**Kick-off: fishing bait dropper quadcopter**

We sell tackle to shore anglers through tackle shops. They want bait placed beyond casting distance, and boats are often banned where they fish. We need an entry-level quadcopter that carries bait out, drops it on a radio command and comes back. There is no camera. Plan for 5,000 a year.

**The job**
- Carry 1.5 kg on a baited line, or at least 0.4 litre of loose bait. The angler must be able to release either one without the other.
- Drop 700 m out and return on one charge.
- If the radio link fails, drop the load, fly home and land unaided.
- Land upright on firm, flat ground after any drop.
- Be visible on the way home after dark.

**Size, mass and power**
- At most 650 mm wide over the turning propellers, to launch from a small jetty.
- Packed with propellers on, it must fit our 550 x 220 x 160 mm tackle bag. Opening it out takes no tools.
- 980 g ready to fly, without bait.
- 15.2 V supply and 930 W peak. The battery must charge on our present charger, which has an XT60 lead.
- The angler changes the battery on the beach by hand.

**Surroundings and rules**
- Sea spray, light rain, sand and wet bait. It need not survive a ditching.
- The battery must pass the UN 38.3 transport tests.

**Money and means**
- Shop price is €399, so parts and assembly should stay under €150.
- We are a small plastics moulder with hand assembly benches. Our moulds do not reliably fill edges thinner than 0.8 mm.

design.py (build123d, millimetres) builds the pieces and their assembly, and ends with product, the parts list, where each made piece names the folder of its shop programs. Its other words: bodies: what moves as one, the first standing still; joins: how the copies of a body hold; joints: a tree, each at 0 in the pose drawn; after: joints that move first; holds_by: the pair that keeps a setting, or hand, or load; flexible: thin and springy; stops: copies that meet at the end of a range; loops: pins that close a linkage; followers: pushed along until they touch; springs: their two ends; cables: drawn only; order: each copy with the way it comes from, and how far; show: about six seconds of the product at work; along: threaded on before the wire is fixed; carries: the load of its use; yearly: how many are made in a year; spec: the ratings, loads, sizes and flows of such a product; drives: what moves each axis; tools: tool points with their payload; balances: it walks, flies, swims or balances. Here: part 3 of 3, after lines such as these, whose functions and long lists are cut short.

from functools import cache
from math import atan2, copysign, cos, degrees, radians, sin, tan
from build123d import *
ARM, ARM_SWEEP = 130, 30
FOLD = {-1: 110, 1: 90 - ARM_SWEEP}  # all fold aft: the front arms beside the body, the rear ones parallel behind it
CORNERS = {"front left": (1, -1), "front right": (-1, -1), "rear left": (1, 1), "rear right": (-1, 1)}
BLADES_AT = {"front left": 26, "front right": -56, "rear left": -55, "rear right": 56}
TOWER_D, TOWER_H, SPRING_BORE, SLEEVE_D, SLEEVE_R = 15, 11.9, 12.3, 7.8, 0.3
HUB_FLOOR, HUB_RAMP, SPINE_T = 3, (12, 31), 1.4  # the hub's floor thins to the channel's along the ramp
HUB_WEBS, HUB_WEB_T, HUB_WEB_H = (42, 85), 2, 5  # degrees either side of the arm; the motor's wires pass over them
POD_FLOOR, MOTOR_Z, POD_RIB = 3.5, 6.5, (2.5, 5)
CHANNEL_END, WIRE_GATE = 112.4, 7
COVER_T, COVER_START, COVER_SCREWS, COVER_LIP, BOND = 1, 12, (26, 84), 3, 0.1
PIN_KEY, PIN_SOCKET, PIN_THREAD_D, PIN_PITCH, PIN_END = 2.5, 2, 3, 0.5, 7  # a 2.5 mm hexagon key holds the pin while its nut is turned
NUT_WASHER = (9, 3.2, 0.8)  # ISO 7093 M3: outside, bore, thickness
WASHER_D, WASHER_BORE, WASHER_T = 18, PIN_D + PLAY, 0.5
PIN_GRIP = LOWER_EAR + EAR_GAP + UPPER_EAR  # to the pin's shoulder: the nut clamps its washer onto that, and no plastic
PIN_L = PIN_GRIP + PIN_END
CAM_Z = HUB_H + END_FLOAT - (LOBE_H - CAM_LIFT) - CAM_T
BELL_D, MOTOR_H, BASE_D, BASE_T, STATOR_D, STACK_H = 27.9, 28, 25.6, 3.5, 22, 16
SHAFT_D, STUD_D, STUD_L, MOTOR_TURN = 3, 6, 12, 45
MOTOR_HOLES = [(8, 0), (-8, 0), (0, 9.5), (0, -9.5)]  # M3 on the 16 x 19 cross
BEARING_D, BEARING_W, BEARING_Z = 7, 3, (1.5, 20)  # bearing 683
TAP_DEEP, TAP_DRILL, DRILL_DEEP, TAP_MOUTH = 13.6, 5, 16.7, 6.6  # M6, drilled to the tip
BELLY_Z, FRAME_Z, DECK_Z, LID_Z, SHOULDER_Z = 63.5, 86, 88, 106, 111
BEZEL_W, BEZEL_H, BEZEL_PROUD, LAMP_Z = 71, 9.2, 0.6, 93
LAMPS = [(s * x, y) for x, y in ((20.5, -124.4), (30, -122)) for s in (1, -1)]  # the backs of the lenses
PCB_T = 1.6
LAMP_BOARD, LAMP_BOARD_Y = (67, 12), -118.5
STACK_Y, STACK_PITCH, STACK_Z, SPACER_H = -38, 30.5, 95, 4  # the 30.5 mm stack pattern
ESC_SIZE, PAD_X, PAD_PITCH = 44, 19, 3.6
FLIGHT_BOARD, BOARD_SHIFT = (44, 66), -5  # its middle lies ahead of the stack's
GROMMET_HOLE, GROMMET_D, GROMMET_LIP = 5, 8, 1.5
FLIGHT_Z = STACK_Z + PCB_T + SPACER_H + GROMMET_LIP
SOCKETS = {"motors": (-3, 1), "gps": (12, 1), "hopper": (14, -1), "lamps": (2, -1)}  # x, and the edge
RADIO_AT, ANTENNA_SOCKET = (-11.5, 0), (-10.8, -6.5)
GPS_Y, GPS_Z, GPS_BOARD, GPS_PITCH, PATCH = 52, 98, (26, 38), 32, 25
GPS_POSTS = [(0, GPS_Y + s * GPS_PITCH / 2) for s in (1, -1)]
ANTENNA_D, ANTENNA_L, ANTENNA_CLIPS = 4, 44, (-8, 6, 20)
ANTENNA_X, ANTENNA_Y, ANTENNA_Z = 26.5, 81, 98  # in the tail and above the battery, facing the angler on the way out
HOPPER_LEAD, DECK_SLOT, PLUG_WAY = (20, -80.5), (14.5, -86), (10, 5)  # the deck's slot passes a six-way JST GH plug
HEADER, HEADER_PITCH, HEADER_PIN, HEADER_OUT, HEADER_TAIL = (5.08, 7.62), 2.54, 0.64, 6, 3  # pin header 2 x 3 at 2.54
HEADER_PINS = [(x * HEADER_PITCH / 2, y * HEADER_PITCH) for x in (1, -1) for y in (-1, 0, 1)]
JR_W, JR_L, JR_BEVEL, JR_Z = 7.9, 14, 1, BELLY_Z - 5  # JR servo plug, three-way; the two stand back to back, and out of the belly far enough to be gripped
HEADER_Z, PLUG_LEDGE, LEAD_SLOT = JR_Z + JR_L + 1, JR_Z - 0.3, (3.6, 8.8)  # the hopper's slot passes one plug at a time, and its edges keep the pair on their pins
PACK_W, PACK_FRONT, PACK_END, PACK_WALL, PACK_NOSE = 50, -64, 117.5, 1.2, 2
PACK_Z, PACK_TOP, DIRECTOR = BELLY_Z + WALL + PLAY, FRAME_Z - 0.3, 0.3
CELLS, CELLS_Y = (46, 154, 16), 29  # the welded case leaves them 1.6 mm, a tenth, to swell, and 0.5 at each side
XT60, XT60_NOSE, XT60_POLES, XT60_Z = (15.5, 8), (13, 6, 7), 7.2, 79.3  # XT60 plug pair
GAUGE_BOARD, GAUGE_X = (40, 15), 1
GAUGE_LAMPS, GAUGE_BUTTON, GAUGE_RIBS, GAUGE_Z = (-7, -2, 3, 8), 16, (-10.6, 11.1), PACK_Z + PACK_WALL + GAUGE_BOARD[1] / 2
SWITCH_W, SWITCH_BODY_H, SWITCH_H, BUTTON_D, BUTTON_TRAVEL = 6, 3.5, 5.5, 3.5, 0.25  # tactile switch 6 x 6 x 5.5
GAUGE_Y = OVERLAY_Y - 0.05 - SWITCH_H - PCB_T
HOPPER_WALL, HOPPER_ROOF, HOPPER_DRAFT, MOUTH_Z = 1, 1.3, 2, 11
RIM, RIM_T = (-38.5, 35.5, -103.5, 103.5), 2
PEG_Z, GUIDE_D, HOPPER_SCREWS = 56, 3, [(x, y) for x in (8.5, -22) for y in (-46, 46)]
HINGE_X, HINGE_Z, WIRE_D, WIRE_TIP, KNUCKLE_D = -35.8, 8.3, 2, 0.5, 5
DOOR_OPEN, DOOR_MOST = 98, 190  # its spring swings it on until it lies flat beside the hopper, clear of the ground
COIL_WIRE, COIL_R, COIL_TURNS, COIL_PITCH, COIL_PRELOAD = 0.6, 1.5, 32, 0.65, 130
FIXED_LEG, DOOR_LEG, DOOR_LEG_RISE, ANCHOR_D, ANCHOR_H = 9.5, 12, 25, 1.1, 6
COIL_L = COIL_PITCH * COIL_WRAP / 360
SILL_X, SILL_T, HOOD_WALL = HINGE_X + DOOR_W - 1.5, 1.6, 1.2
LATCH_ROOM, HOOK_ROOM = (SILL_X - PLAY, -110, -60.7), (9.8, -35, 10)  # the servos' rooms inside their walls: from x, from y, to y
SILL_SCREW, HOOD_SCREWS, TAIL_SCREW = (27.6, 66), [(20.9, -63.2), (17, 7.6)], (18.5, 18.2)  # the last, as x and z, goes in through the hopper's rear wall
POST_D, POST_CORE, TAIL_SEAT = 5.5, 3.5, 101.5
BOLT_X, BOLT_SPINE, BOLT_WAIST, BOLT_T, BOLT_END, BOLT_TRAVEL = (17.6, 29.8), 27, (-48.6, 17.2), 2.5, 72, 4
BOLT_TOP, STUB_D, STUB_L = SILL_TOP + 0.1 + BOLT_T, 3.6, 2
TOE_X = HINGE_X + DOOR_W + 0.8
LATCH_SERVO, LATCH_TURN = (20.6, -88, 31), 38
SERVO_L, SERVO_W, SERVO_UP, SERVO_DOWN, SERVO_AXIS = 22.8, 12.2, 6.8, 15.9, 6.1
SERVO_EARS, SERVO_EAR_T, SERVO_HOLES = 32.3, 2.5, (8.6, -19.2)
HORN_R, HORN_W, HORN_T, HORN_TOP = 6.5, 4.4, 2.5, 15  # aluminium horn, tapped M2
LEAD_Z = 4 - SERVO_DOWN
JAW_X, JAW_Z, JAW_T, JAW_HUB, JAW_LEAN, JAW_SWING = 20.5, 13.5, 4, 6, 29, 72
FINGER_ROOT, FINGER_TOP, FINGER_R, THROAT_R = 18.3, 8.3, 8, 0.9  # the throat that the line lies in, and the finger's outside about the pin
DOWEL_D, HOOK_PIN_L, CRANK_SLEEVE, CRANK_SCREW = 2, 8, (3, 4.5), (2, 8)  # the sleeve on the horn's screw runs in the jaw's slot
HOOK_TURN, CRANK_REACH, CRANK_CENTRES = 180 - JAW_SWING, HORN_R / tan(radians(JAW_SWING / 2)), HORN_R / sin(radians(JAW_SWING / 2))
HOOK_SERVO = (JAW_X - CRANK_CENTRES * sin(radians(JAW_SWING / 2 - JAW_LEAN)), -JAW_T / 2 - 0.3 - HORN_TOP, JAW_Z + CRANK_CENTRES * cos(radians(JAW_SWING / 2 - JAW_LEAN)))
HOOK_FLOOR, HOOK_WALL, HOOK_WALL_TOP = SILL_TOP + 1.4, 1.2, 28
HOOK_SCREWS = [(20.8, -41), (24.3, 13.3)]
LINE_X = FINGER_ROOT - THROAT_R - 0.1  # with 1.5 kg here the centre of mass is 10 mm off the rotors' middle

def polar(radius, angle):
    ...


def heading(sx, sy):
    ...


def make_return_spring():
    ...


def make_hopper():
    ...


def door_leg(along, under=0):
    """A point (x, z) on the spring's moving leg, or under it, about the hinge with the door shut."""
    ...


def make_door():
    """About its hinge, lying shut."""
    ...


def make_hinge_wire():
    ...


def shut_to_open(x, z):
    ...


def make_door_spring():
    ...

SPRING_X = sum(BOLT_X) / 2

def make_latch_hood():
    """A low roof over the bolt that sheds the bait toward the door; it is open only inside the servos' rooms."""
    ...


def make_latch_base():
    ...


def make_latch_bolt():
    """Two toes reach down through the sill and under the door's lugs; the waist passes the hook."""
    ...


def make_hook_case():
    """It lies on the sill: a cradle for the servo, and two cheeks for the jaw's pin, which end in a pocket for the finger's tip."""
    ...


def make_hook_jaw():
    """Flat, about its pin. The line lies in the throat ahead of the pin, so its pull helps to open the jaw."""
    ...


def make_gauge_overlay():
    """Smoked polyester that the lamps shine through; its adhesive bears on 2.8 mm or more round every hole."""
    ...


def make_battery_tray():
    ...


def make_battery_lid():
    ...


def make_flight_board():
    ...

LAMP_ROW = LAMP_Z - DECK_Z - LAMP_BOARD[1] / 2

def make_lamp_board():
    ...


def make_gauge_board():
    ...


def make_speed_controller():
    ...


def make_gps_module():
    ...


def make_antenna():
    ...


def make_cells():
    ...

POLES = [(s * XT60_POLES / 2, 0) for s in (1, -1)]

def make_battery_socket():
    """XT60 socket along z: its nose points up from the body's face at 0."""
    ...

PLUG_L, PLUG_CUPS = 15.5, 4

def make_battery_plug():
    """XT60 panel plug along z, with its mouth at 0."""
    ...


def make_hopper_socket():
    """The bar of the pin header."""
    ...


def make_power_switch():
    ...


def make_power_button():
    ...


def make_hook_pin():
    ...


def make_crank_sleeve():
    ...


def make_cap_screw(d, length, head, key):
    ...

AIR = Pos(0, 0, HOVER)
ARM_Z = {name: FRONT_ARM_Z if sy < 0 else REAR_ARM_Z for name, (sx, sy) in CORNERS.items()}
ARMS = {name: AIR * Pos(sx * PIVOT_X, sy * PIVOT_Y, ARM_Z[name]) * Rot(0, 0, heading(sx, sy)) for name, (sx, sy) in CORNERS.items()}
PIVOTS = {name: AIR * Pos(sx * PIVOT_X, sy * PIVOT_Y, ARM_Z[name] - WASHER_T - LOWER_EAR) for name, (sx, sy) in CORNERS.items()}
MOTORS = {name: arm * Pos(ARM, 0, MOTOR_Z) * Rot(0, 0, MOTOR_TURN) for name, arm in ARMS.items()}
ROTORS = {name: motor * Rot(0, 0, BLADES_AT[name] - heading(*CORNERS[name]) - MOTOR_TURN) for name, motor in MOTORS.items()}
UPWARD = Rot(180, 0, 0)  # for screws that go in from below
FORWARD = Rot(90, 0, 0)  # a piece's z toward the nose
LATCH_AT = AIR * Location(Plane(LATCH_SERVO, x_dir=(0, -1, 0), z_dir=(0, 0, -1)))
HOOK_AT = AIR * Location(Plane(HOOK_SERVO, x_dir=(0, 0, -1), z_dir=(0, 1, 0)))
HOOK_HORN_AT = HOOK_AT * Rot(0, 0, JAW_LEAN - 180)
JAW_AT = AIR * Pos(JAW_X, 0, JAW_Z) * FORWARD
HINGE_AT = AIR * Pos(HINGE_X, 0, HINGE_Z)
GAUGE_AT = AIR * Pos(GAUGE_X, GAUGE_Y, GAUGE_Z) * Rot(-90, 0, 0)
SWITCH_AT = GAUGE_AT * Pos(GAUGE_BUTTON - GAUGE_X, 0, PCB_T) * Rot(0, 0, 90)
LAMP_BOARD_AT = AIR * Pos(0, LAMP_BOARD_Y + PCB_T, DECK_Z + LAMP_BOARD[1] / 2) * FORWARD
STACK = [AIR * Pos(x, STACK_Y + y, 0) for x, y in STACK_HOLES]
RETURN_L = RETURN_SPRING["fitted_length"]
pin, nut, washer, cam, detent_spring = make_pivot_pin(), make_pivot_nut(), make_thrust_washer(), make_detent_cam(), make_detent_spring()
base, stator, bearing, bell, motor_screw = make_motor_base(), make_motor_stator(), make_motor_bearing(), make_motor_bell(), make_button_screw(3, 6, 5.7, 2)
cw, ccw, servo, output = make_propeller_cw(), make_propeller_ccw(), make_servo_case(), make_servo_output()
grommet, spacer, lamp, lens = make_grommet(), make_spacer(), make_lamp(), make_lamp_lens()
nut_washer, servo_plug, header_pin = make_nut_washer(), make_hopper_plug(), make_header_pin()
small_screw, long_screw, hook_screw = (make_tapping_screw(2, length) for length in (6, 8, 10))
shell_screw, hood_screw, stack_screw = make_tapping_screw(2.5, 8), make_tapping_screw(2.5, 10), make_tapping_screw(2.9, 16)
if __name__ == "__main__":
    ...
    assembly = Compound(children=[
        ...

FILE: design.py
        *[at * Pos(0, 0, PIN_GRIP) * nut_washer for at in PIVOTS.values()],  # Nut washer
        *[at * Pos(0, 0, PIN_GRIP + NUT_WASHER[2]) * nut for at in PIVOTS.values()],  # Pivot nut
        *[at * Pos(0, 0, -WASHER_T) * washer for at in ARMS.values()],  # Thrust washer
        *[at * Pos(0, 0, HUB_FLOOR) * detent_spring for at in ARMS.values()],  # Detent spring
        *[at * Pos(0, 0, CAM_Z) * cam for at in ARMS.values()],  # Detent cam
        *[at * base for at in MOTORS.values()],  # Motor base
        *[at * stator for at in MOTORS.values()],  # Motor stator
        *[at * Pos(0, 0, z) * bearing for at in MOTORS.values() for z in BEARING_Z],  # Motor bearing
        *[at * bell for at in ROTORS.values()],  # Motor bell
        *[at * Pos(x, y, POD_FLOOR - MOTOR_Z) * UPWARD * motor_screw for at in MOTORS.values() for x, y in MOTOR_HOLES],  # Motor screw
        *[ROTORS[name] * Pos(0, 0, MOTOR_H) * cw for name in ("front left", "rear right")],  # Clockwise propeller
        *[ROTORS[name] * Pos(0, 0, MOTOR_H) * ccw for name in ("front right", "rear left")],  # Anticlockwise propeller
        AIR * make_hopper(),  # Hopper-1
        *[AIR * Pos(x, y, PEG_Z - HOPPER_ROOF) * UPWARD * shell_screw for x, y in HOPPER_SCREWS],  # Hopper screw
        *[AIR * Pos(*HOPPER_LEAD, JR_Z) * Rot(0, 0, turn) * servo_plug for turn in (0, 180)],  # Hopper plug
        AIR * Pos(*HOPPER_LEAD, HEADER_Z) * make_hopper_socket(),  # Hopper socket-1
        *[AIR * Pos(*HOPPER_LEAD, HEADER_Z) * Pos(x, y) * header_pin for x, y in HEADER_PINS],  # Header pin
        HINGE_AT * Rot(0, DOOR_OPEN, 0) * make_door(),  # Door-1
        HINGE_AT * make_door_spring(),  # Door spring-1
        AIR * Pos(HINGE_X, RIM[3], HINGE_Z) * FORWARD * make_hinge_wire(),  # Hinge wire-1
        AIR * make_latch_hood(),  # Latch hood-1
        AIR * make_latch_base(),  # Latch base-1
        AIR * make_latch_bolt(),  # Latch bolt-1
        *[AIR * Pos(x, y, MOUTH_Z) * UPWARD * hood_screw for x, y in HOOD_SCREWS],  # Hood screw
        AIR * Pos(TAIL_SCREW[0], TAIL_SEAT, TAIL_SCREW[1]) * Rot(-90, 0, 0) * shell_screw,  # Tail screw-1
        AIR * Pos(*SILL_SCREW, MOUTH_Z) * UPWARD * small_screw,  # Sill screw-1
        *[at * servo for at in (LATCH_AT, HOOK_AT)],  # Servo case
        *[at * output for at in (LATCH_AT * Rot(0, 0, 180), HOOK_HORN_AT)],  # Servo output
        *[LATCH_AT * Pos(x, 0, 0) * UPWARD * long_screw for x in SERVO_HOLES],  # Servo screw
        AIR * Pos(SPRING_X, BOLT_END + RETURN_L, BOLT_TOP) * FORWARD * make_return_spring(),  # Return spring-1
        AIR * make_hook_case(),  # Hook case-1
        JAW_AT * make_hook_jaw(),  # Hook jaw-1
        JAW_AT * Pos(0, 0, -HOOK_PIN_L / 2) * make_hook_pin(),  # Hook pin-1
        HOOK_HORN_AT * Pos(0, HORN_R, HORN_TOP) * make_crank_sleeve(),  # Crank sleeve-1
        HOOK_HORN_AT * Pos(0, HORN_R, HORN_TOP + CRANK_SLEEVE[1]) * make_cap_screw(*CRANK_SCREW, 3.8, 1.5),  # Crank screw-1
        *[AIR * Pos(x, y, MOUTH_Z) * UPWARD * hook_screw for x, y in HOOK_SCREWS],  # Hook screw
        AIR * make_battery_tray(),  # Battery tray-1
        AIR * make_battery_lid(),  # Battery lid-1
        AIR * make_gauge_overlay(),  # Gauge overlay-1
        AIR * Pos(0, CELLS_Y, PACK_Z + PACK_WALL) * make_cells(),  # Cells-1
        GAUGE_AT * make_gauge_board(),  # Gauge board-1
        *[GAUGE_AT * Pos(x - GAUGE_X, 0, PCB_T) * lamp for x in GAUGE_LAMPS],  # Gauge lamp
        SWITCH_AT * make_power_switch(),  # Power switch-1
        SWITCH_AT * make_power_button(),  # Power button-1
        AIR * Pos(0, PACK_FRONT + PACK_WALL + 0.1, XT60_Z) * FORWARD * make_battery_socket(),  # Battery socket-1
        AIR * Pos(0, PACK_FRONT - 0.1, XT60_Z) * FORWARD * make_battery_plug(),  # Battery plug-1
        AIR * Pos(0, STACK_Y, STACK_Z) * make_speed_controller(),  # Speed controller-1
        AIR * Pos(0, STACK_Y, FLIGHT_Z) * make_flight_board(),  # Flight board-1
        *[at * Pos(0, 0, STACK_Z + PCB_T) * spacer for at in STACK],  # Spacer
        *[at * Pos(0, 0, FLIGHT_Z) * grommet for at in STACK],  # Grommet
        *[at * Pos(0, 0, FLIGHT_Z + PCB_T + GROMMET_LIP) * stack_screw for at in STACK],  # Stack screw
        AIR * Pos(0, GPS_Y, GPS_Z) * make_gps_module(),  # Satellite module-1
        *[AIR * Pos(x, y, GPS_Z + PCB_T) * small_screw for x, y in GPS_POSTS],  # Module screw
        AIR * Pos(ANTENNA_X, ANTENNA_Y, ANTENNA_Z) * Rot(0, -90, 0) * make_antenna(),  # Antenna-1
        LAMP_BOARD_AT * make_lamp_board(),  # Lamp board-1
        *[LAMP_BOARD_AT * Pos(x, LAMP_ROW, PCB_T) * lamp for x, _ in LAMPS],  # Lamp
        *[AIR * Pos(x, y, LAMP_Z) * FORWARD * lens for x, y in LAMPS],  # Lamp lens
    ])


def copies(name, *numbers):
    return [f"{name}-{n}" for n in numbers]


def share(name, k, each):
    """The copies of a piece that belong to arm k."""
    return copies(name, *range(each * (k - 1) + 1, each * k + 1))


def spot(place, x=0, y=0, z=0):
    return [round(v, 3) for v in (place * Pos(x, y, z)).position]


def put(what, way=None, travel=30):
    return {"put": what if isinstance(what, list) else [what], **({"from": way, "travel": travel} if way else {})}


def cable(d, finish, corners):
    """A lead through corners (body, point), with each bend rounded to a little over three diameters."""
    points = [Vector(p) for _, p in corners]
    ways = [(b - a).normalized() for a, b in zip(points, points[1:])]
    through = [(corners[0][0], points[0], ways[0])]
    for (body, _), point, before, after in zip(corners[1:], points[1:], ways, ways[1:]):
        back = 3.1 * d * tan(radians(before.get_angle(after) / 2))
        through += [(body, point - before * back, before), (body, point + after * back, after)]
    through.append((corners[-1][0], points[-1], ways[-1]))
    return {"d": d, "finish": finish, "through": [[body, [round(v, 2) for v in p], [round(v, 3) for v in way]] for body, p, way in through]}


def fixed(*points):
    return [("frame", spot(AIR, *p)) for p in points]


def ribbon(colours, across, *points):
    """Cores of 28 AWG side by side, each shifted from the one before by across."""
    shifts = [Vector(across) * (k - (len(colours) - 1) / 2) for k in range(len(colours))]
    return [cable(0.9, f"{colour} plastic", fixed(*[Vector(p) + shift for p in points])) for colour, shift in zip(colours, shifts)]


def phase_wire(name, k):
    """One of a motor's three wires: along the arm, between the spring tower and the stop, through a loop in the body, to its pad.

    It leaves the hub where the hub's wall never comes; folding winds the loop onto the tower, 16 mm in front and 9 behind.
    """
    (sx, sy), at = CORNERS[name], ARMS[name]
    side, height, pad_z = -sx, HUB_WEB_H + 3 - 2 * k, STACK_Z + PCB_T + 1
    in_arm = [(ARM - 10, 2 * k, MOTOR_Z + 1), (CHANNEL_END - 4, 2 * k, MOTOR_Z + 1), (COVER_SCREWS[1] + 7, 4.7, height), (9, 4.7, height), (2.6, 8.6, height)]
    in_hub = [(-2.6, 8.6, height), (-6, 6.3, height)]
    level, pad = ARM_Z[name] + height, STACK_Y + sy * (1.5 - k) * PAD_PITCH
    if sy < 0:
        inside = [(x, y, level) for x, y in ((33.5, -93.5), (19.5, -93.5), (19.5, -78), (31, -72), (31, pad))] + [(PAD_X + 4, pad, pad_z)]
    else:
        rise, low, top, lane = 50.5 - 2.5 * k, level - 9.5, pad_z - 2 * k, 26.3 + 1.9 * k
        inside = [(34.2, 87.5, level), (34.2, 73, low), (27.9, 63, low), (27.9, rise, low), (27.9, rise, top), (lane, 30, top), (lane, 15, pad_z), (lane, pad, pad_z)]
    corners = [(body, spot(at, x, side * y, z)) for body, points in ((f"{name} arm", in_arm), ("frame", in_hub)) for x, y, z in points]
    return cable(1.8, "black rubber", corners + fixed(*[(sx * x, y, z) for x, y, z in inside + [(PAD_X - 1, pad, pad_z)]]))


def socket(name, out=0):
    """A point in front of one of the flight board's sockets."""
    x, edge = SOCKETS[name]
    return x, STACK_Y + BOARD_SHIFT + edge * (FLIGHT_BOARD[1] / 2 - 1 + out), FLIGHT_Z + PCB_T + 2


def battery_lead(x, finish):
    cup, pad_z = PACK_FRONT - 0.1 - PLUG_L - PLUG_CUPS, STACK_Z + PCB_T + 1.8
    return cable(3.5, finish, fixed((x, cup + 0.5, XT60_Z), (x, cup - 11, XT60_Z), (x, cup - 11, XT60_Z + 26.3), (x, -74, pad_z), (x, STACK_Y - ESC_SIZE / 2 + 4, pad_z)))


def hopper_cores(k):
    """Core k of both servos' leads to their plugs, and on from the belly's header to the flight board.

    Each lead lies in a loop over the latch's servo, which lets the hopper down 35 mm to reach the plugs.
    The plugs stand back to back, so their cores run opposite ways along the header. The latch's is the outer one, and its
    three cores cross over the deck to ways 1 to 3 of the board's socket; the hook's go to ways 4 to 6.
    """
    (x, y), colour, across = HOPPER_LEAD, f"{SERVO_CORES[k + 1]} plastic", HEADER_PITCH / 2
    tail, lane, floor = HEADER_Z + HEADER_PITCH + HEADER_TAIL, SILL_X + 2.9 + k, HOOK_FLOOR + 0.6
    low, high, front, rear = LATCH_SERVO[2] + SERVO_DOWN + 1, JR_Z - 3.9, -95.5, LATCH_ROOM[2] - 3.5
    lx, ly, lz = LATCH_SERVO[0] + k, LATCH_SERVO[1] - SERVO_AXIS, LATCH_SERVO[2] - LEAD_Z
    hx, hy, hz = HOOK_SERVO[0] + k, HOOK_SERVO[1] + LEAD_Z, HOOK_SERVO[2] - SERVO_AXIS
    leads = {1: [(lx, ly, lz), (lx, ly - 3, lz), (lx, ly - 3, lz + 5.7), (lx + 5.5, rear, low), (lx + 5.5, rear, high + 0.9 * k)],
             -1: [(hx, hy, hz), (hx, hy, floor), (lane, HOOK_ROOM[1], floor), (lane, rear, floor), (lane, rear, low), (lane, front, low), (lane, front, high + 0.9 * k)]}
    cores = []
    for s, lead in leads.items():
        pin, edge, top = socket("hopper")
        column, row, layer = x + s * across, y + s * k * HEADER_PITCH, DECK_SLOT[1] - s * across
        slot, pin = pin + (k + 1.5 * s) * GH_PITCH, pin + (k - 1.5 * s) * GH_PITCH
        cores += [cable(0.9, colour, fixed(*lead, (column, row, lead[-1][2]), (column, row, JR_Z + 0.5))),
                  cable(0.9, colour, fixed((column, row, tail - 0.5), (column, row, tail + 2), (slot, layer, FRAME_Z - 1.5), (slot, layer, DECK_Z + 2),
                                           (pin, layer, top - 6), (pin, layer, top), (pin, edge, top)))]
    return cores


UP, DOWN, AFT, FORE = [0, 0, 1], [0, 0, -1], [0, 1, 0], [0, -1, 0]
NUMBER = {name: k for k, name in enumerate(CORNERS, 1)}
LEG_OF = dict(zip(CORNERS, copies("Front leg", 1, 2) + copies("Rear leg", 1, 2)))
PROPELLER_OF = dict(zip(CORNERS, ["Clockwise propeller-1", "Anticlockwise propeller-1", "Anticlockwise propeller-2", "Clockwise propeller-2"]))
MOTOR = "brushless outrunner motor 2216, 880 KV, 15.2 V 20 A, M6 shaft (two right-hand, two left-hand)"
SERVO = "hobby servo micro 13 g, metal gears, waterproof IP67, 5 V, 0.18 N m"
SWITCH = "tactile switch 6 x 6 x 5.5, surface mount, 1.6 N"
PIN_HEADER = "pin header 2x3, 2.54 mm pitch, straight, gold-plated, 3 A"
GH_PITCH, SERVO_CORES = 1.25, ["brown", "red", "orange"]  # the JST and U.FL plugs on the leads' ends are left undrawn
COAX_Z, COAX_X, GAUGE_LEAD_X = FLIGHT_Z + PCB_T + 3.3, ANTENNA_X - ANTENNA_L - 4.5, GAUGE_X - GAUGE_BOARD[0] / 2 - 3
BLACK_STAINLESS = {"material": "stainless steel 304", "finish": "blackened steel"}
BLACK, GLOSS, SMOKE = "#1c1d20 plastic", "#0e0e10 plastic", "#2e2c2b plastic"
# The clockwise propellers and their shafts have left-hand threads; all four are listed alike
HUB_THREAD = [{"male": False, "d": STUD_D, "pitch": 1, "from": [0, 0, 0], "to": [0, 0, TAP_DEEP]}]


def made(folder, material, finish, **more):
    return {"folder": folder, "material": material, "finish": finish, **more}


def along_arm(name):
    """The turn of a rotor that lays its blades along the arm, for folding."""
    sx, sy = CORNERS[name]
    return round(sx * sy * (heading(sx, sy) - BLADES_AT[name]) % 180)


def arm_steps(name):
    k = NUMBER[name]
    motor = [f"Motor base-{k}", f"Motor stator-{k}", *share("Motor bearing", k, 2), f"Motor bell-{k}"]
    return {"group": f"{name} arm", "steps": [
        put(f"Arm-{k}"), put(motor, UP), put(share("Motor screw", k, 4), DOWN), put(f"Arm cover-{k}", UP), put(share("Cover screw", k, 2), UP),
        put(LEG_OF[name], DOWN), put(share("Leg screw", k, 2), DOWN), put(f"Foot-{k}", DOWN)]}


def fold_steps(*names):
    each = lambda piece: [f"{piece}-{NUMBER[name]}" for name in names]
    return [put(each("Pivot pin"), DOWN), put(each("Thrust washer"), UP), *[step for name in names for step in (arm_steps(name), put(f"@{name} arm", UP, 40))],
            put(each("Detent spring"), UP), put(each("Detent cam"), UP)]


def spin(turns):
    """Whole turns that end with the blades along their arms, for packing."""
    return {f"{name} rotor": 360 * turns + along_arm(name) for name in CORNERS}


def folds(packed):
    return {f"{name} fold": FOLD[sy] * packed for name, (_, sy) in CORNERS.items()}


def leg_tip():
    x, z = shut_to_open(*door_leg(DOOR_LEG))
    return spot(HINGE_AT, x, -COIL_L / 2, z)


product = {
    "name": "Fishing bait dropper quadcopter",
    "yearly": 5000,
    "balances": True,
    "pieces": {
        "Belly": made("belly", "PC-ABS", BLACK),
        "Frame": made("frame", "PC-ABS", BLACK),
        "Lid": made("lid", "PC-ABS", BLACK),
        "Bezel": made("bezel", "ABS", SMOKE),
        "Lamp lens": made("lamp_lens", "PC", "#ff1c28 plastic"),
        "Arm": made("arm", "PA6-GF30", BLACK),
        "Arm cover": made("arm_cover", "PA6-GF30", BLACK),
        "Front leg": made("front_leg", "PC-ABS", GLOSS),
        "Rear leg": made("rear_leg", "PC-ABS", GLOSS),
        "Foot": made("foot", "TPE", "black rubber"),
        "Pivot pin": made("pivot_pin", "stainless steel 304", "blackened steel",
                          threads=[{"male": True, "d": PIN_THREAD_D, "pitch": PIN_PITCH, "from": [0, 0, PIN_GRIP + PIN_PITCH], "to": [0, 0, PIN_L]}]),
        "Thrust washer": made("thrust_washer", "PET", BLACK),
        "Detent cam": made("detent_cam", "acetal (POM)", "white plastic"),
        "Detent spring": made("detent_spring", "stainless steel 304", "stainless steel"),
        "Clockwise propeller": made("propeller_cw", "PA6-GF30", SMOKE, threads=HUB_THREAD),
        "Anticlockwise propeller": made("propeller_ccw", "PA6-GF30", SMOKE, threads=HUB_THREAD),
        "Hopper": made("hopper", "ABS", BLACK),
        "Door": made("door", "ABS", BLACK),
        "Door spring": made("door_spring", "stainless spring steel 301", "stainless steel"),
        "Hinge wire": made("hinge_wire", "stainless steel 316", "blackened steel"),
        "Latch hood": made("latch_hood", "ABS", BLACK),
        "Latch base": made("latch_base", "ABS", BLACK),
        "Latch bolt": made("latch_bolt", "acetal (POM)", BLACK),
        "Return spring": made("return_spring", "stainless steel 304", "stainless steel"),
        "Hook case": made("hook_case", "acetal (POM)", BLACK),
        "Hook jaw": made("hook_jaw", "acetal (POM)", BLACK),
        "Battery tray": made("battery_tray", "PC-ABS V0", SMOKE),
        "Battery lid": made("battery_lid", "PC-ABS V0", SMOKE),
        "Gauge overlay": made("gauge_overlay", "PET", "clear"),
        "Flight board": made("flight_board", "FR4", "green"),
        "Lamp board": made("lamp_board", "FR4", "black"),
        "Gauge board": made("gauge_board", "FR4", "green"),
        "Motor base": {"bought": MOTOR, "material": "aluminium 7075", "finish": "black anodised", "grams": 5.3,
                       "threads": [{"male": False, "d": 3, "pitch": 0.5, "from": [x, y, 0], "to": [x, y, BASE_T]} for x, y in MOTOR_HOLES]},
        "Motor stator": {"bought": MOTOR, "material": "copper on silicon steel", "finish": "copper", "grams": 29.5},
        "Motor bearing": {"bought": MOTOR, "material": "bearing steel", "finish": "steel", "grams": 0.5},
        "Motor bell": {"bought": MOTOR, "material": "aluminium and steel", "finish": "black anodised", "grams": 27.2,
                       "threads": [{"male": True, "d": STUD_D, "pitch": 1, "from": [0, 0, MOTOR_H], "to": [0, 0, MOTOR_H + STUD_L]}]},
        "Servo case": {"bought": SERVO, "material": "pa6, glass-filled", "finish": "#27408b plastic", "grams": 12.3},

        "Servo output": {"bought": SERVO, "material": "aluminium 6061", "finish": "black anodised", "grams": 1.4,
                         "threads": [{"male": False, "d": CRANK_SCREW[0], "pitch": 0.4, "from": [0, HORN_R, HORN_TOP], "to": [0, HORN_R, HORN_TOP - HORN_T]}]},
        "Speed controller": {"bought": "four-channel brushless speed controller, 4 x 30 A with a shunt and a current limit in each, 17.4 V, 30.5 mm stack", "material": "FR4", "finish": "#15303f plastic", "grams": 14},
        "Satellite module": {"bought": "GNSS receiver module with compass, 25 mm patch, 5 V 0.25 W", "material": "FR4 and ceramic", "finish": "#c9b48a plastic", "grams": 13},
        "Antenna": {"bought": "sleeve dipole antenna 2.4 GHz with U.FL lead", "material": "brass", "finish": "brass", "grams": 2},
        "Cells": {"bought": "high-voltage lithium polymer pack 4S 15.2 V 3.3 Ah, 20C and 40C in bursts, with management board: protection, balancing, thermistor, gauge and soft-start switch",
                  "material": "lithium polymer", "finish": "aluminium", "grams": 250},
        "Battery socket": {"bought": "XT60 socket, 60 A", "material": "PA6", "finish": "yellow plastic", "grams": 3.5},
        "Battery plug": {"bought": "XT60 panel plug, 60 A", "material": "PA6", "finish": "yellow plastic", "grams": 4.5},
        "Lamp": {"bought": "LED 3", "finish": "#ff1c28 plastic"},
        "Gauge lamp": {"bought": "LED 3", "finish": "#2bd45a plastic"},
        "Power switch": {"bought": SWITCH, "material": "PA6", "finish": "black plastic", "grams": 0.25},
        "Power button": {"bought": SWITCH, "material": "pom", "finish": "grey plastic", "grams": 0.04},
        "Hopper plug": {"bought": "JR servo plug, three-way, 2.54 mm pitch, gold-plated, 3 A, crimped on the servo's lead", "material": "PA6", "finish": "black plastic", "grams": 0.4},
        "Hopper socket": {"bought": PIN_HEADER, "material": "PA6", "finish": "black plastic", "grams": 0.12},
        "Header pin": {"bought": PIN_HEADER, "material": "brass, gold flash", "finish": "gold", "grams": 0.04},
        "Grommet": {"bought": "rubber grommet for a 5 mm hole, 5 x 3, 1.5 mm panel", "material": "rubber", "finish": "black rubber", "grams": 0.19, "flexible": True},
        "Spacer": {"bought": "round spacer M3 x 4, bore 3.2, outside 6, nylon", "material": "PA6", "finish": "white plastic", "grams": 0.1},
        "Pivot nut": {"bought": "ISO10511 M3", **BLACK_STAINLESS},
        "Nut washer": {"bought": "large or penny washer ISO7093 M3, 9 x 0.8, stainless", **BLACK_STAINLESS, "grams": 0.35},
        "Hook pin": {"bought": "ISO2338 2x8", "material": "stainless steel 304", "finish": "stainless steel"},
        "Crank sleeve": {"bought": "round spacer M2 x 4.5, bore 2.1, outside 3, stainless", "material": "stainless steel 304", "finish": "stainless steel", "grams": 0.13},
        "Crank screw": {"bought": "ISO4762 M2x8", "material": "stainless steel 304", "finish": "stainless steel"},  # set with threadlocker
        "Motor screw": {"bought": "ISO7380 M3x6", "finish": "stainless steel"},  # set with threadlocker, which no join lists
        "Stack screw": {"bought": "TAPPING 2.9x16", "finish": "stainless steel"},
        **{f"{name} screw": {"bought": "TAPPING 2.5x8", **BLACK_STAINLESS} for name in ("Belly", "Lid", "Hopper", "Tail")},
        **{f"{name} screw": {"bought": "TAPPING 2x6", **BLACK_STAINLESS} for name in ("Cover", "Sill", "Module")},
        **{f"{name} screw": {"bought": "TAPPING 2x8", **BLACK_STAINLESS} for name in ("Leg", "Servo")},
        "Hood screw": {"bought": "TAPPING 2.5x10", **BLACK_STAINLESS},
        "Hook screw": {"bought": "TAPPING 2x10", **BLACK_STAINLESS},
    },
    "bodies": {
        "frame": ["Belly-1", "Frame-1", "Lid-1"],
        **{f"{name} arm": [f"{piece}-{k}" for piece in ("Arm", "Arm cover", "Foot", "Detent spring", "Motor base", "Motor stator")] + [LEG_OF[name]]
           + [copy for piece, each in (("Cover screw", 2), ("Leg screw", 2), ("Motor bearing", 2), ("Motor screw", 4)) for copy in share(piece, k, each)]
           for name, k in NUMBER.items()},
        **{f"{name} rotor": [f"Motor bell-{k}", PROPELLER_OF[name]] for name, k in NUMBER.items()},
        **{f"{name} cam": [f"Detent cam-{k}"] for name, k in NUMBER.items()},
        "door": ["Door-1"], "latch horn": ["Servo output-1"], "bolt": ["Latch bolt-1"], "hook horn": ["Servo output-2", "Crank sleeve-1", "Crank screw-1"], "jaw": ["Hook jaw-1"],
        "button": ["Power button-1"],
    },
    "joins": [
        *[[f"Foot-{k}", LEG_OF[name], "snap"] for name, k in NUMBER.items()],
        *[[f"Arm cover-{k}", f"Arm-{k}", "glue"] for k in NUMBER.values()],  # methacrylate
        *[[f"Pivot pin-{NUMBER[name]}", "Frame-1" if sy < 0 else "Belly-1", "press"] for name, (_, sy) in CORNERS.items()],  # by its knurl
        *[[part, "Gauge board-1", "solder"] for part in copies("Gauge lamp", 1, 2, 3, 4) + ["Power switch-1"]],
        ["Hopper socket-1", "Belly-1", "glue"],
        *[[lamp, "Lamp board-1", "solder"] for lamp in copies("Lamp", 1, 2, 3, 4)],
        *[[lens, "Bezel-1", "glue"] for lens in copies("Lamp lens", 1, 2, 3, 4)],
        ["Hinge wire-1", "Hopper-1", "press"],  # by its knurl
        ["Battery lid-1", "Battery tray-1", "weld"],  # ultrasonic, all round
        ["Gauge overlay-1", "Battery tray-1", "glue"],  # its own acrylic adhesive
        ["Battery socket-1", "Battery tray-1", "glue"],  # bedded in neutral silicone, which fills the notch round its nose and shuts the case's last opening
        ["Cells-1", "Battery tray-1", "glue"],  # double-sided tape
        ["Battery tray-1", "Belly-1", "snap"],
        ["Antenna-1", "Frame-1", "glue"],
    ],
    "joints": [
        *[{"name": f"{name} fold", "type": "hinge", "on": "frame", "moves": f"{name} arm", "at": spot(ARMS[name]), "axis": [0, 0, sx], "range": [0, FOLD[sy]],
           "holds_by": [f"Detent cam-{NUMBER[name]}", "Lid-1" if sy < 0 else "Frame-1"], "after": {f"{name} rotor": along_arm(name)}}
          for name, (sx, sy) in CORNERS.items()],
        *[{"name": f"{name} rotor", "type": "hinge", "on": f"{name} arm", "moves": f"{name} rotor", "at": spot(MOTORS[name]), "axis": [0, 0, sx * sy]}
          for name, (sx, sy) in CORNERS.items()],
        *[{"name": f"{name} detent", "type": "slide", "on": f"{name} arm", "moves": f"{name} cam", "at": spot(at, z=CAM_Z), "axis": DOWN, "range": [0, round(CAM_Z - TOWER_H, 1)]}
          for name, at in ARMS.items()],
        {"name": "door", "type": "hinge", "on": "frame", "moves": "door", "at": spot(AIR, HINGE_X, 0, HINGE_Z), "axis": AFT,
         "range": [-DOOR_OPEN, DOOR_MOST - DOOR_OPEN], "after": {"latch servo": LATCH_TURN}, "holds_by": "posed"},
        {"name": "latch servo", "type": "hinge", "on": "frame", "moves": "latch horn", "at": spot(LATCH_AT), "axis": UP, "range": [0, LATCH_TURN]},
        {"name": "latch bolt", "type": "slide", "on": "frame", "moves": "bolt", "at": spot(AIR, SPRING_X, 0, BOLT_TOP), "axis": AFT, "range": [0, BOLT_TRAVEL]},
        {"name": "hook servo", "type": "hinge", "on": "frame", "moves": "hook horn", "at": spot(HOOK_AT), "axis": AFT, "range": [0, HOOK_TURN]},
        {"name": "hook jaw", "type": "hinge", "on": "frame", "moves": "jaw", "at": spot(JAW_AT), "axis": FORE, "range": [0, JAW_SWING]},
        {"name": "power button", "type": "slide", "on": "frame", "moves": "button", "at": spot(SWITCH_AT), "axis": FORE, "range": [0, BUTTON_TRAVEL]},
    ],
    "loops": [{"between": ["jaw", "hook horn"], "type": "slot", "at": spot(JAW_AT, *polar(CRANK_REACH, 90 - JAW_LEAN)), "axis": AFT,
               "along": [round(sin(radians(JAW_LEAN)), 4), 0, round(cos(radians(JAW_LEAN)), 4)]}],
    "stops": [
        *[{"joint": f"{name} fold", "at": at, "between": [f"Arm-{NUMBER[name]}", "Frame-1" if sy < 0 else "Belly-1"]} for name, (sx, sy) in CORNERS.items() for at in (0, FOLD[sy])],
        *[{"joint": "door", "at": at, "between": ["Door-1", "Hopper-1"]} for at in (-DOOR_OPEN, DOOR_MOST - DOOR_OPEN)],
        *[{"joint": "latch bolt", "at": at, "between": ["Latch bolt-1", "Latch hood-1"]} for at in (0, BOLT_TRAVEL)],
    ],
    "followers": [
        *[{"joint": f"{name} detent", "between": [f"Detent cam-{NUMBER[name]}", "Lid-1" if sy < 0 else "Frame-1"], "toward": -1} for name, (sx, sy) in CORNERS.items()],
        {"joint": "latch bolt", "between": ["Latch bolt-1", "Servo output-1"], "toward": -1},
    ],
    "springs": [
        *[{"copy": f"Detent spring-{k}", "from": [f"{name} arm", spot(ARMS[name], z=HUB_FLOOR)], "to": [f"{name} cam", spot(ARMS[name], z=CAM_Z)]} for name, k in NUMBER.items()],
        {"copy": "Return spring-1", "from": ["frame", spot(AIR, SPRING_X, BOLT_END + RETURN_L, BOLT_TOP)], "to": ["bolt", spot(AIR, SPRING_X, BOLT_END, BOLT_TOP)]},
        {"copy": "Door spring-1", "from": ["frame", spot(HINGE_AT, -COIL_R, COIL_L / 2, FIXED_LEG)], "to": ["door", leg_tip()]},
    ],
    # The motors drive the propellers directly. At the controller's limit, on a charged pack, each turns 9000 rpm and lifts 11.9 N.
    # The servos stall at 0.18 N m. Under 1.5 kg the latch takes 0.06 for a tenth of a second; the hook takes 0.04 as its ramp tips the line off, and nothing while it is shut.
    "drives": [
        *[{"joint": f"{name} rotor", "by": [f"Motor stator-{k}", f"Motor bell-{k}"], "rated": 0.14, "peak": 0.185, "speed": 54000} for name, k in NUMBER.items()],
        *[{"joint": f"{name} servo", "by": [f"Servo case-{k}", f"Servo output-{k}"], "rated": 0.06, "peak": 0.18, "speed": 600} for k, name in ((1, "latch"), (2, "hook"))],
    ],
    "tools": [{"on": "Hook jaw-1", "at": spot(AIR, LINE_X, 0, FINGER_TOP), "payload_kg": 1.5}],
    "carries": [{"on": ["Hook jaw-1"], "newtons": 15}],
    # Rails: 15.2 V, 25 A in loaded hover and 60 A at most, from the cells (66 A lasting) through their switch, the XT60 pair and two 14 AWG leads to the speed controller.
    #   From its ribbon, each through a 1 A fuse and a 2 A converter of its own on the flight board: 5 V for the logic, with 3.3 V, 0.3 A behind it, and 5 V for the servos.
    # Each motor: its own 30 A channel, limited by its shunt to 15 A from the rail (18 A in the winding), and three 20 AWG wires; it is commutated by its back voltage, with no encoder or brake.
    #   The ribbon brings the sum of the currents to the flight board. The pack's protection opens only on a short circuit, at 100 A.
    # Each servo: the servos' 5 V and a pulse, through its own plug on the belly's header. Satellite module and compass: 5 V, serial and I2C, six-way socket.
    # Lamps: 5 V through the flight board's transistor, two-way socket. Gyroscope, barometer and receiver are on that board.
    # The pack goes in dead. Its button shows the charge, and a second, long press switches it on softly, or off; it is charged through its XT60 and balances itself.
    # The drives start only when armed from the handset, which is also the stop button. On a lost link or a low battery the craft keeps flying:
    #   it drops its load, returns to where it started and lands.
    "cables": [
        *[phase_wire(name, k) for name in CORNERS for k in (-1, 0, 1)],
        *[lead for (x, _), colour in zip(POLES, ("red rubber", "black rubber")) for lead in (
            battery_lead(x, colour), cable(3.5, colour, fixed((x, PACK_FRONT + PACK_WALL + 10.5, XT60_Z), (x, CELLS_Y - CELLS[1] / 2, XT60_Z))))],
        *ribbon(["white"] * 5 + ["black", "red"], (GH_PITCH, 0, 0), socket("motors"), socket("motors", 5), (*socket("motors", 5)[:2], STACK_Z + PCB_T + 1.5),
                (SOCKETS["motors"][0], STACK_Y + ESC_SIZE / 2, STACK_Z + PCB_T + 1.5)),
        *ribbon(["black"] + ["white"] * 4 + ["red"], (GH_PITCH, 0, 0), socket("gps"), socket("gps", 14), (8, 22, GPS_Z - 1.5), (8, GPS_Y - GPS_BOARD[1] / 2, GPS_Z - 1.5)),
        *ribbon(["red", "black"], (GH_PITCH, 0, 0), socket("lamps"), (SOCKETS["lamps"][0], LAMP_BOARD_Y - 2, socket("lamps")[2]),
                (SOCKETS["lamps"][0], LAMP_BOARD_Y - 2, DECK_Z + LAMP_BOARD[1] - 2)),
        *[core for k in (-1, 0, 1) for core in hopper_cores(k)],
        *ribbon(["red"] + ["white"] * 5, (0, 0, 1), (GAUGE_LEAD_X + 3.5, GAUGE_Y + PCB_T + 1.5, GAUGE_Z), (GAUGE_LEAD_X, GAUGE_Y + PCB_T + 1.5, GAUGE_Z),
                (GAUGE_LEAD_X, CELLS_Y + CELLS[1] / 2, GAUGE_Z)),
        cable(1.1, "grey plastic", fixed((ANTENNA_SOCKET[0], STACK_Y + ANTENNA_SOCKET[1], COAX_Z), (ANTENNA_SOCKET[0], 5, COAX_Z), (COAX_X, 35, ANTENNA_Z),
                                         (COAX_X, ANTENNA_Y, ANTENNA_Z), (ANTENNA_X - ANTENNA_L, ANTENNA_Y, ANTENNA_Z))),
    ],
    # The pivots' nuts go on before the shells' screws: with a key in the pin's head, each draws the upper ear down on the detent's spring until its washer meets the pin's shoulder
    "order": [
        put("Belly-1"), put(["Hopper socket-1", *copies("Header pin", 1, 2, 3, 4, 5, 6)], UP), put("Battery plug-1", UP),
        *fold_steps("rear left", "rear right"),
        put("Frame-1", UP, 50), put(copies("Nut washer", 3, 4), UP), put(copies("Pivot nut", 3, 4), UP),
        put(copies("Belly screw", 1, 2, 3, 4), UP), put("Speed controller-1", UP),
        *fold_steps("front left", "front right"),
        # All fourteen leads are soldered now, while the controller's pads lie open
        put(copies("Spacer", 1, 2, 3, 4), UP),
        {"group": "flight board", "steps": [put("Flight board-1"), put(copies("Grommet", 1, 2, 3, 4), UP)]}, put("@flight board", UP),
        put(copies("Stack screw", 1, 2, 3, 4), UP), put("Satellite module-1", UP), put(copies("Module screw", 1, 2), UP), put("Antenna-1", UP),
        {"group": "lamps", "steps": [put("Lamp board-1"), put(copies("Lamp", 1, 2, 3, 4), FORE)]}, put("@lamps", UP),
        {"group": "bezel", "steps": [put("Bezel-1"), put(copies("Lamp lens", 1, 2, 3, 4), FORE)]}, put("@bezel", FORE),
        put("Lid-1", UP, 50), put(copies("Nut washer", 1, 2), UP), put(copies("Pivot nut", 1, 2), UP), put(copies("Lid screw", 1, 2, 3, 4), UP),
        {"group": "hook", "steps": [put("Hook case-1"), put("Hook jaw-1", DOWN), put("Hook pin-1", AFT), put(["Servo case-2", "Servo output-2"], UP, 40),
                                    put("Crank sleeve-1", AFT), put("Crank screw-1", AFT)]},
        {"group": "latch", "steps": [put("Latch base-1"), {"put": ["Latch bolt-1"], "path": [[round(BOLT_X[0] - TOE_X, 1), 0, 0], [0, 0, 30]]}, put("Return spring-1", UP),
                                     put("@hook", UP), put("Latch hood-1", UP, 60), put("Sill screw-1", DOWN), put(copies("Hook screw", 1, 2), DOWN),
                                     put(["Servo case-1", "Servo output-1"], UP, 50), put(copies("Servo screw", 1, 2), UP)]},
        # The servos' plugs are fed up through the roof's slot, one by one, as the latch goes in; its three screws can be reached with the hopper on the craft
        {"group": "hopper", "steps": [put("Hopper-1"), put("@latch", DOWN, 60), put(copies("Hood screw", 1, 2), DOWN), put("Tail screw-1", AFT),
                                      put("Door spring-1", DOWN), put("Door-1", DOWN), put("Hinge wire-1", AFT, 220)]},
        put("Hopper plug-1", DOWN), put("Hopper plug-2", DOWN), put("@hopper", DOWN, 60), put(copies("Hopper screw", 1, 2, 3, 4), DOWN, 60),
        {"group": "gauge", "steps": [put("Gauge board-1"), put(["Power switch-1", "Power button-1"], AFT), put(copies("Gauge lamp", 1, 2, 3, 4), AFT)]},
        {"group": "battery", "steps": [put("Battery tray-1"), {"put": ["@gauge"], "path": [[0, -2, 0], [0, 0, 30]]},
                                       put("Cells-1", UP), put("Battery socket-1", UP), put("Battery lid-1", UP), put("Gauge overlay-1", AFT)]}, put("@battery", AFT, 200),
        put(list(PROPELLER_OF.values()), UP),
    ],
    "show": [
        {"move": {"latch servo": LATCH_TURN}, "seconds": 0.1},
        {"move": {"door": -DOOR_OPEN}, "seconds": 0.4},
        {"move": {"latch servo": 0, "power button": BUTTON_TRAVEL}, "seconds": 0.2},
        {"move": {"power button": 0}, "seconds": 0.1},
        {"light": True, "seconds": 0.1},
        {"move": spin(3), "seconds": 1, "steady": True},
        {"move": {**spin(4), "latch servo": LATCH_TURN}, "seconds": 0.3, "steady": True},
        {"move": {**spin(6), "door": DOOR_MOST - DOOR_OPEN}, "seconds": 0.65, "steady": True},
        {"move": {**spin(8), "hook servo": HOOK_TURN}, "seconds": 0.65, "steady": True},
        {"move": {**spin(9), "hook servo": 0}, "seconds": 0.5},
        {"move": {"door": -DOOR_OPEN}, "seconds": 0.6},
        {"move": {"latch servo": 0}, "seconds": 0.1},
        {"move": folds(1), "seconds": 1},
        {"move": folds(0), "seconds": 1},
    ],
    "spec": {"grams": 980, "volts": 15.2, "watts": 930,
             "work": [{"drive": "hook servo", "by": "motor", "out": "hook jaw", "travel": JAW_SWING - 2, "newtons": 50, "rated": 180},
                      {"drive": "latch servo", "by": "motor", "out": "latch bolt", "travel": BOLT_TRAVEL - 0.2, "newtons": 4.5, "rated": 180}],
             "loads": [{"on": f"Arm-{k}", "newtons": 12, "way": UP, "at": spot(MOTORS[name])} for name, k in NUMBER.items()]},
}
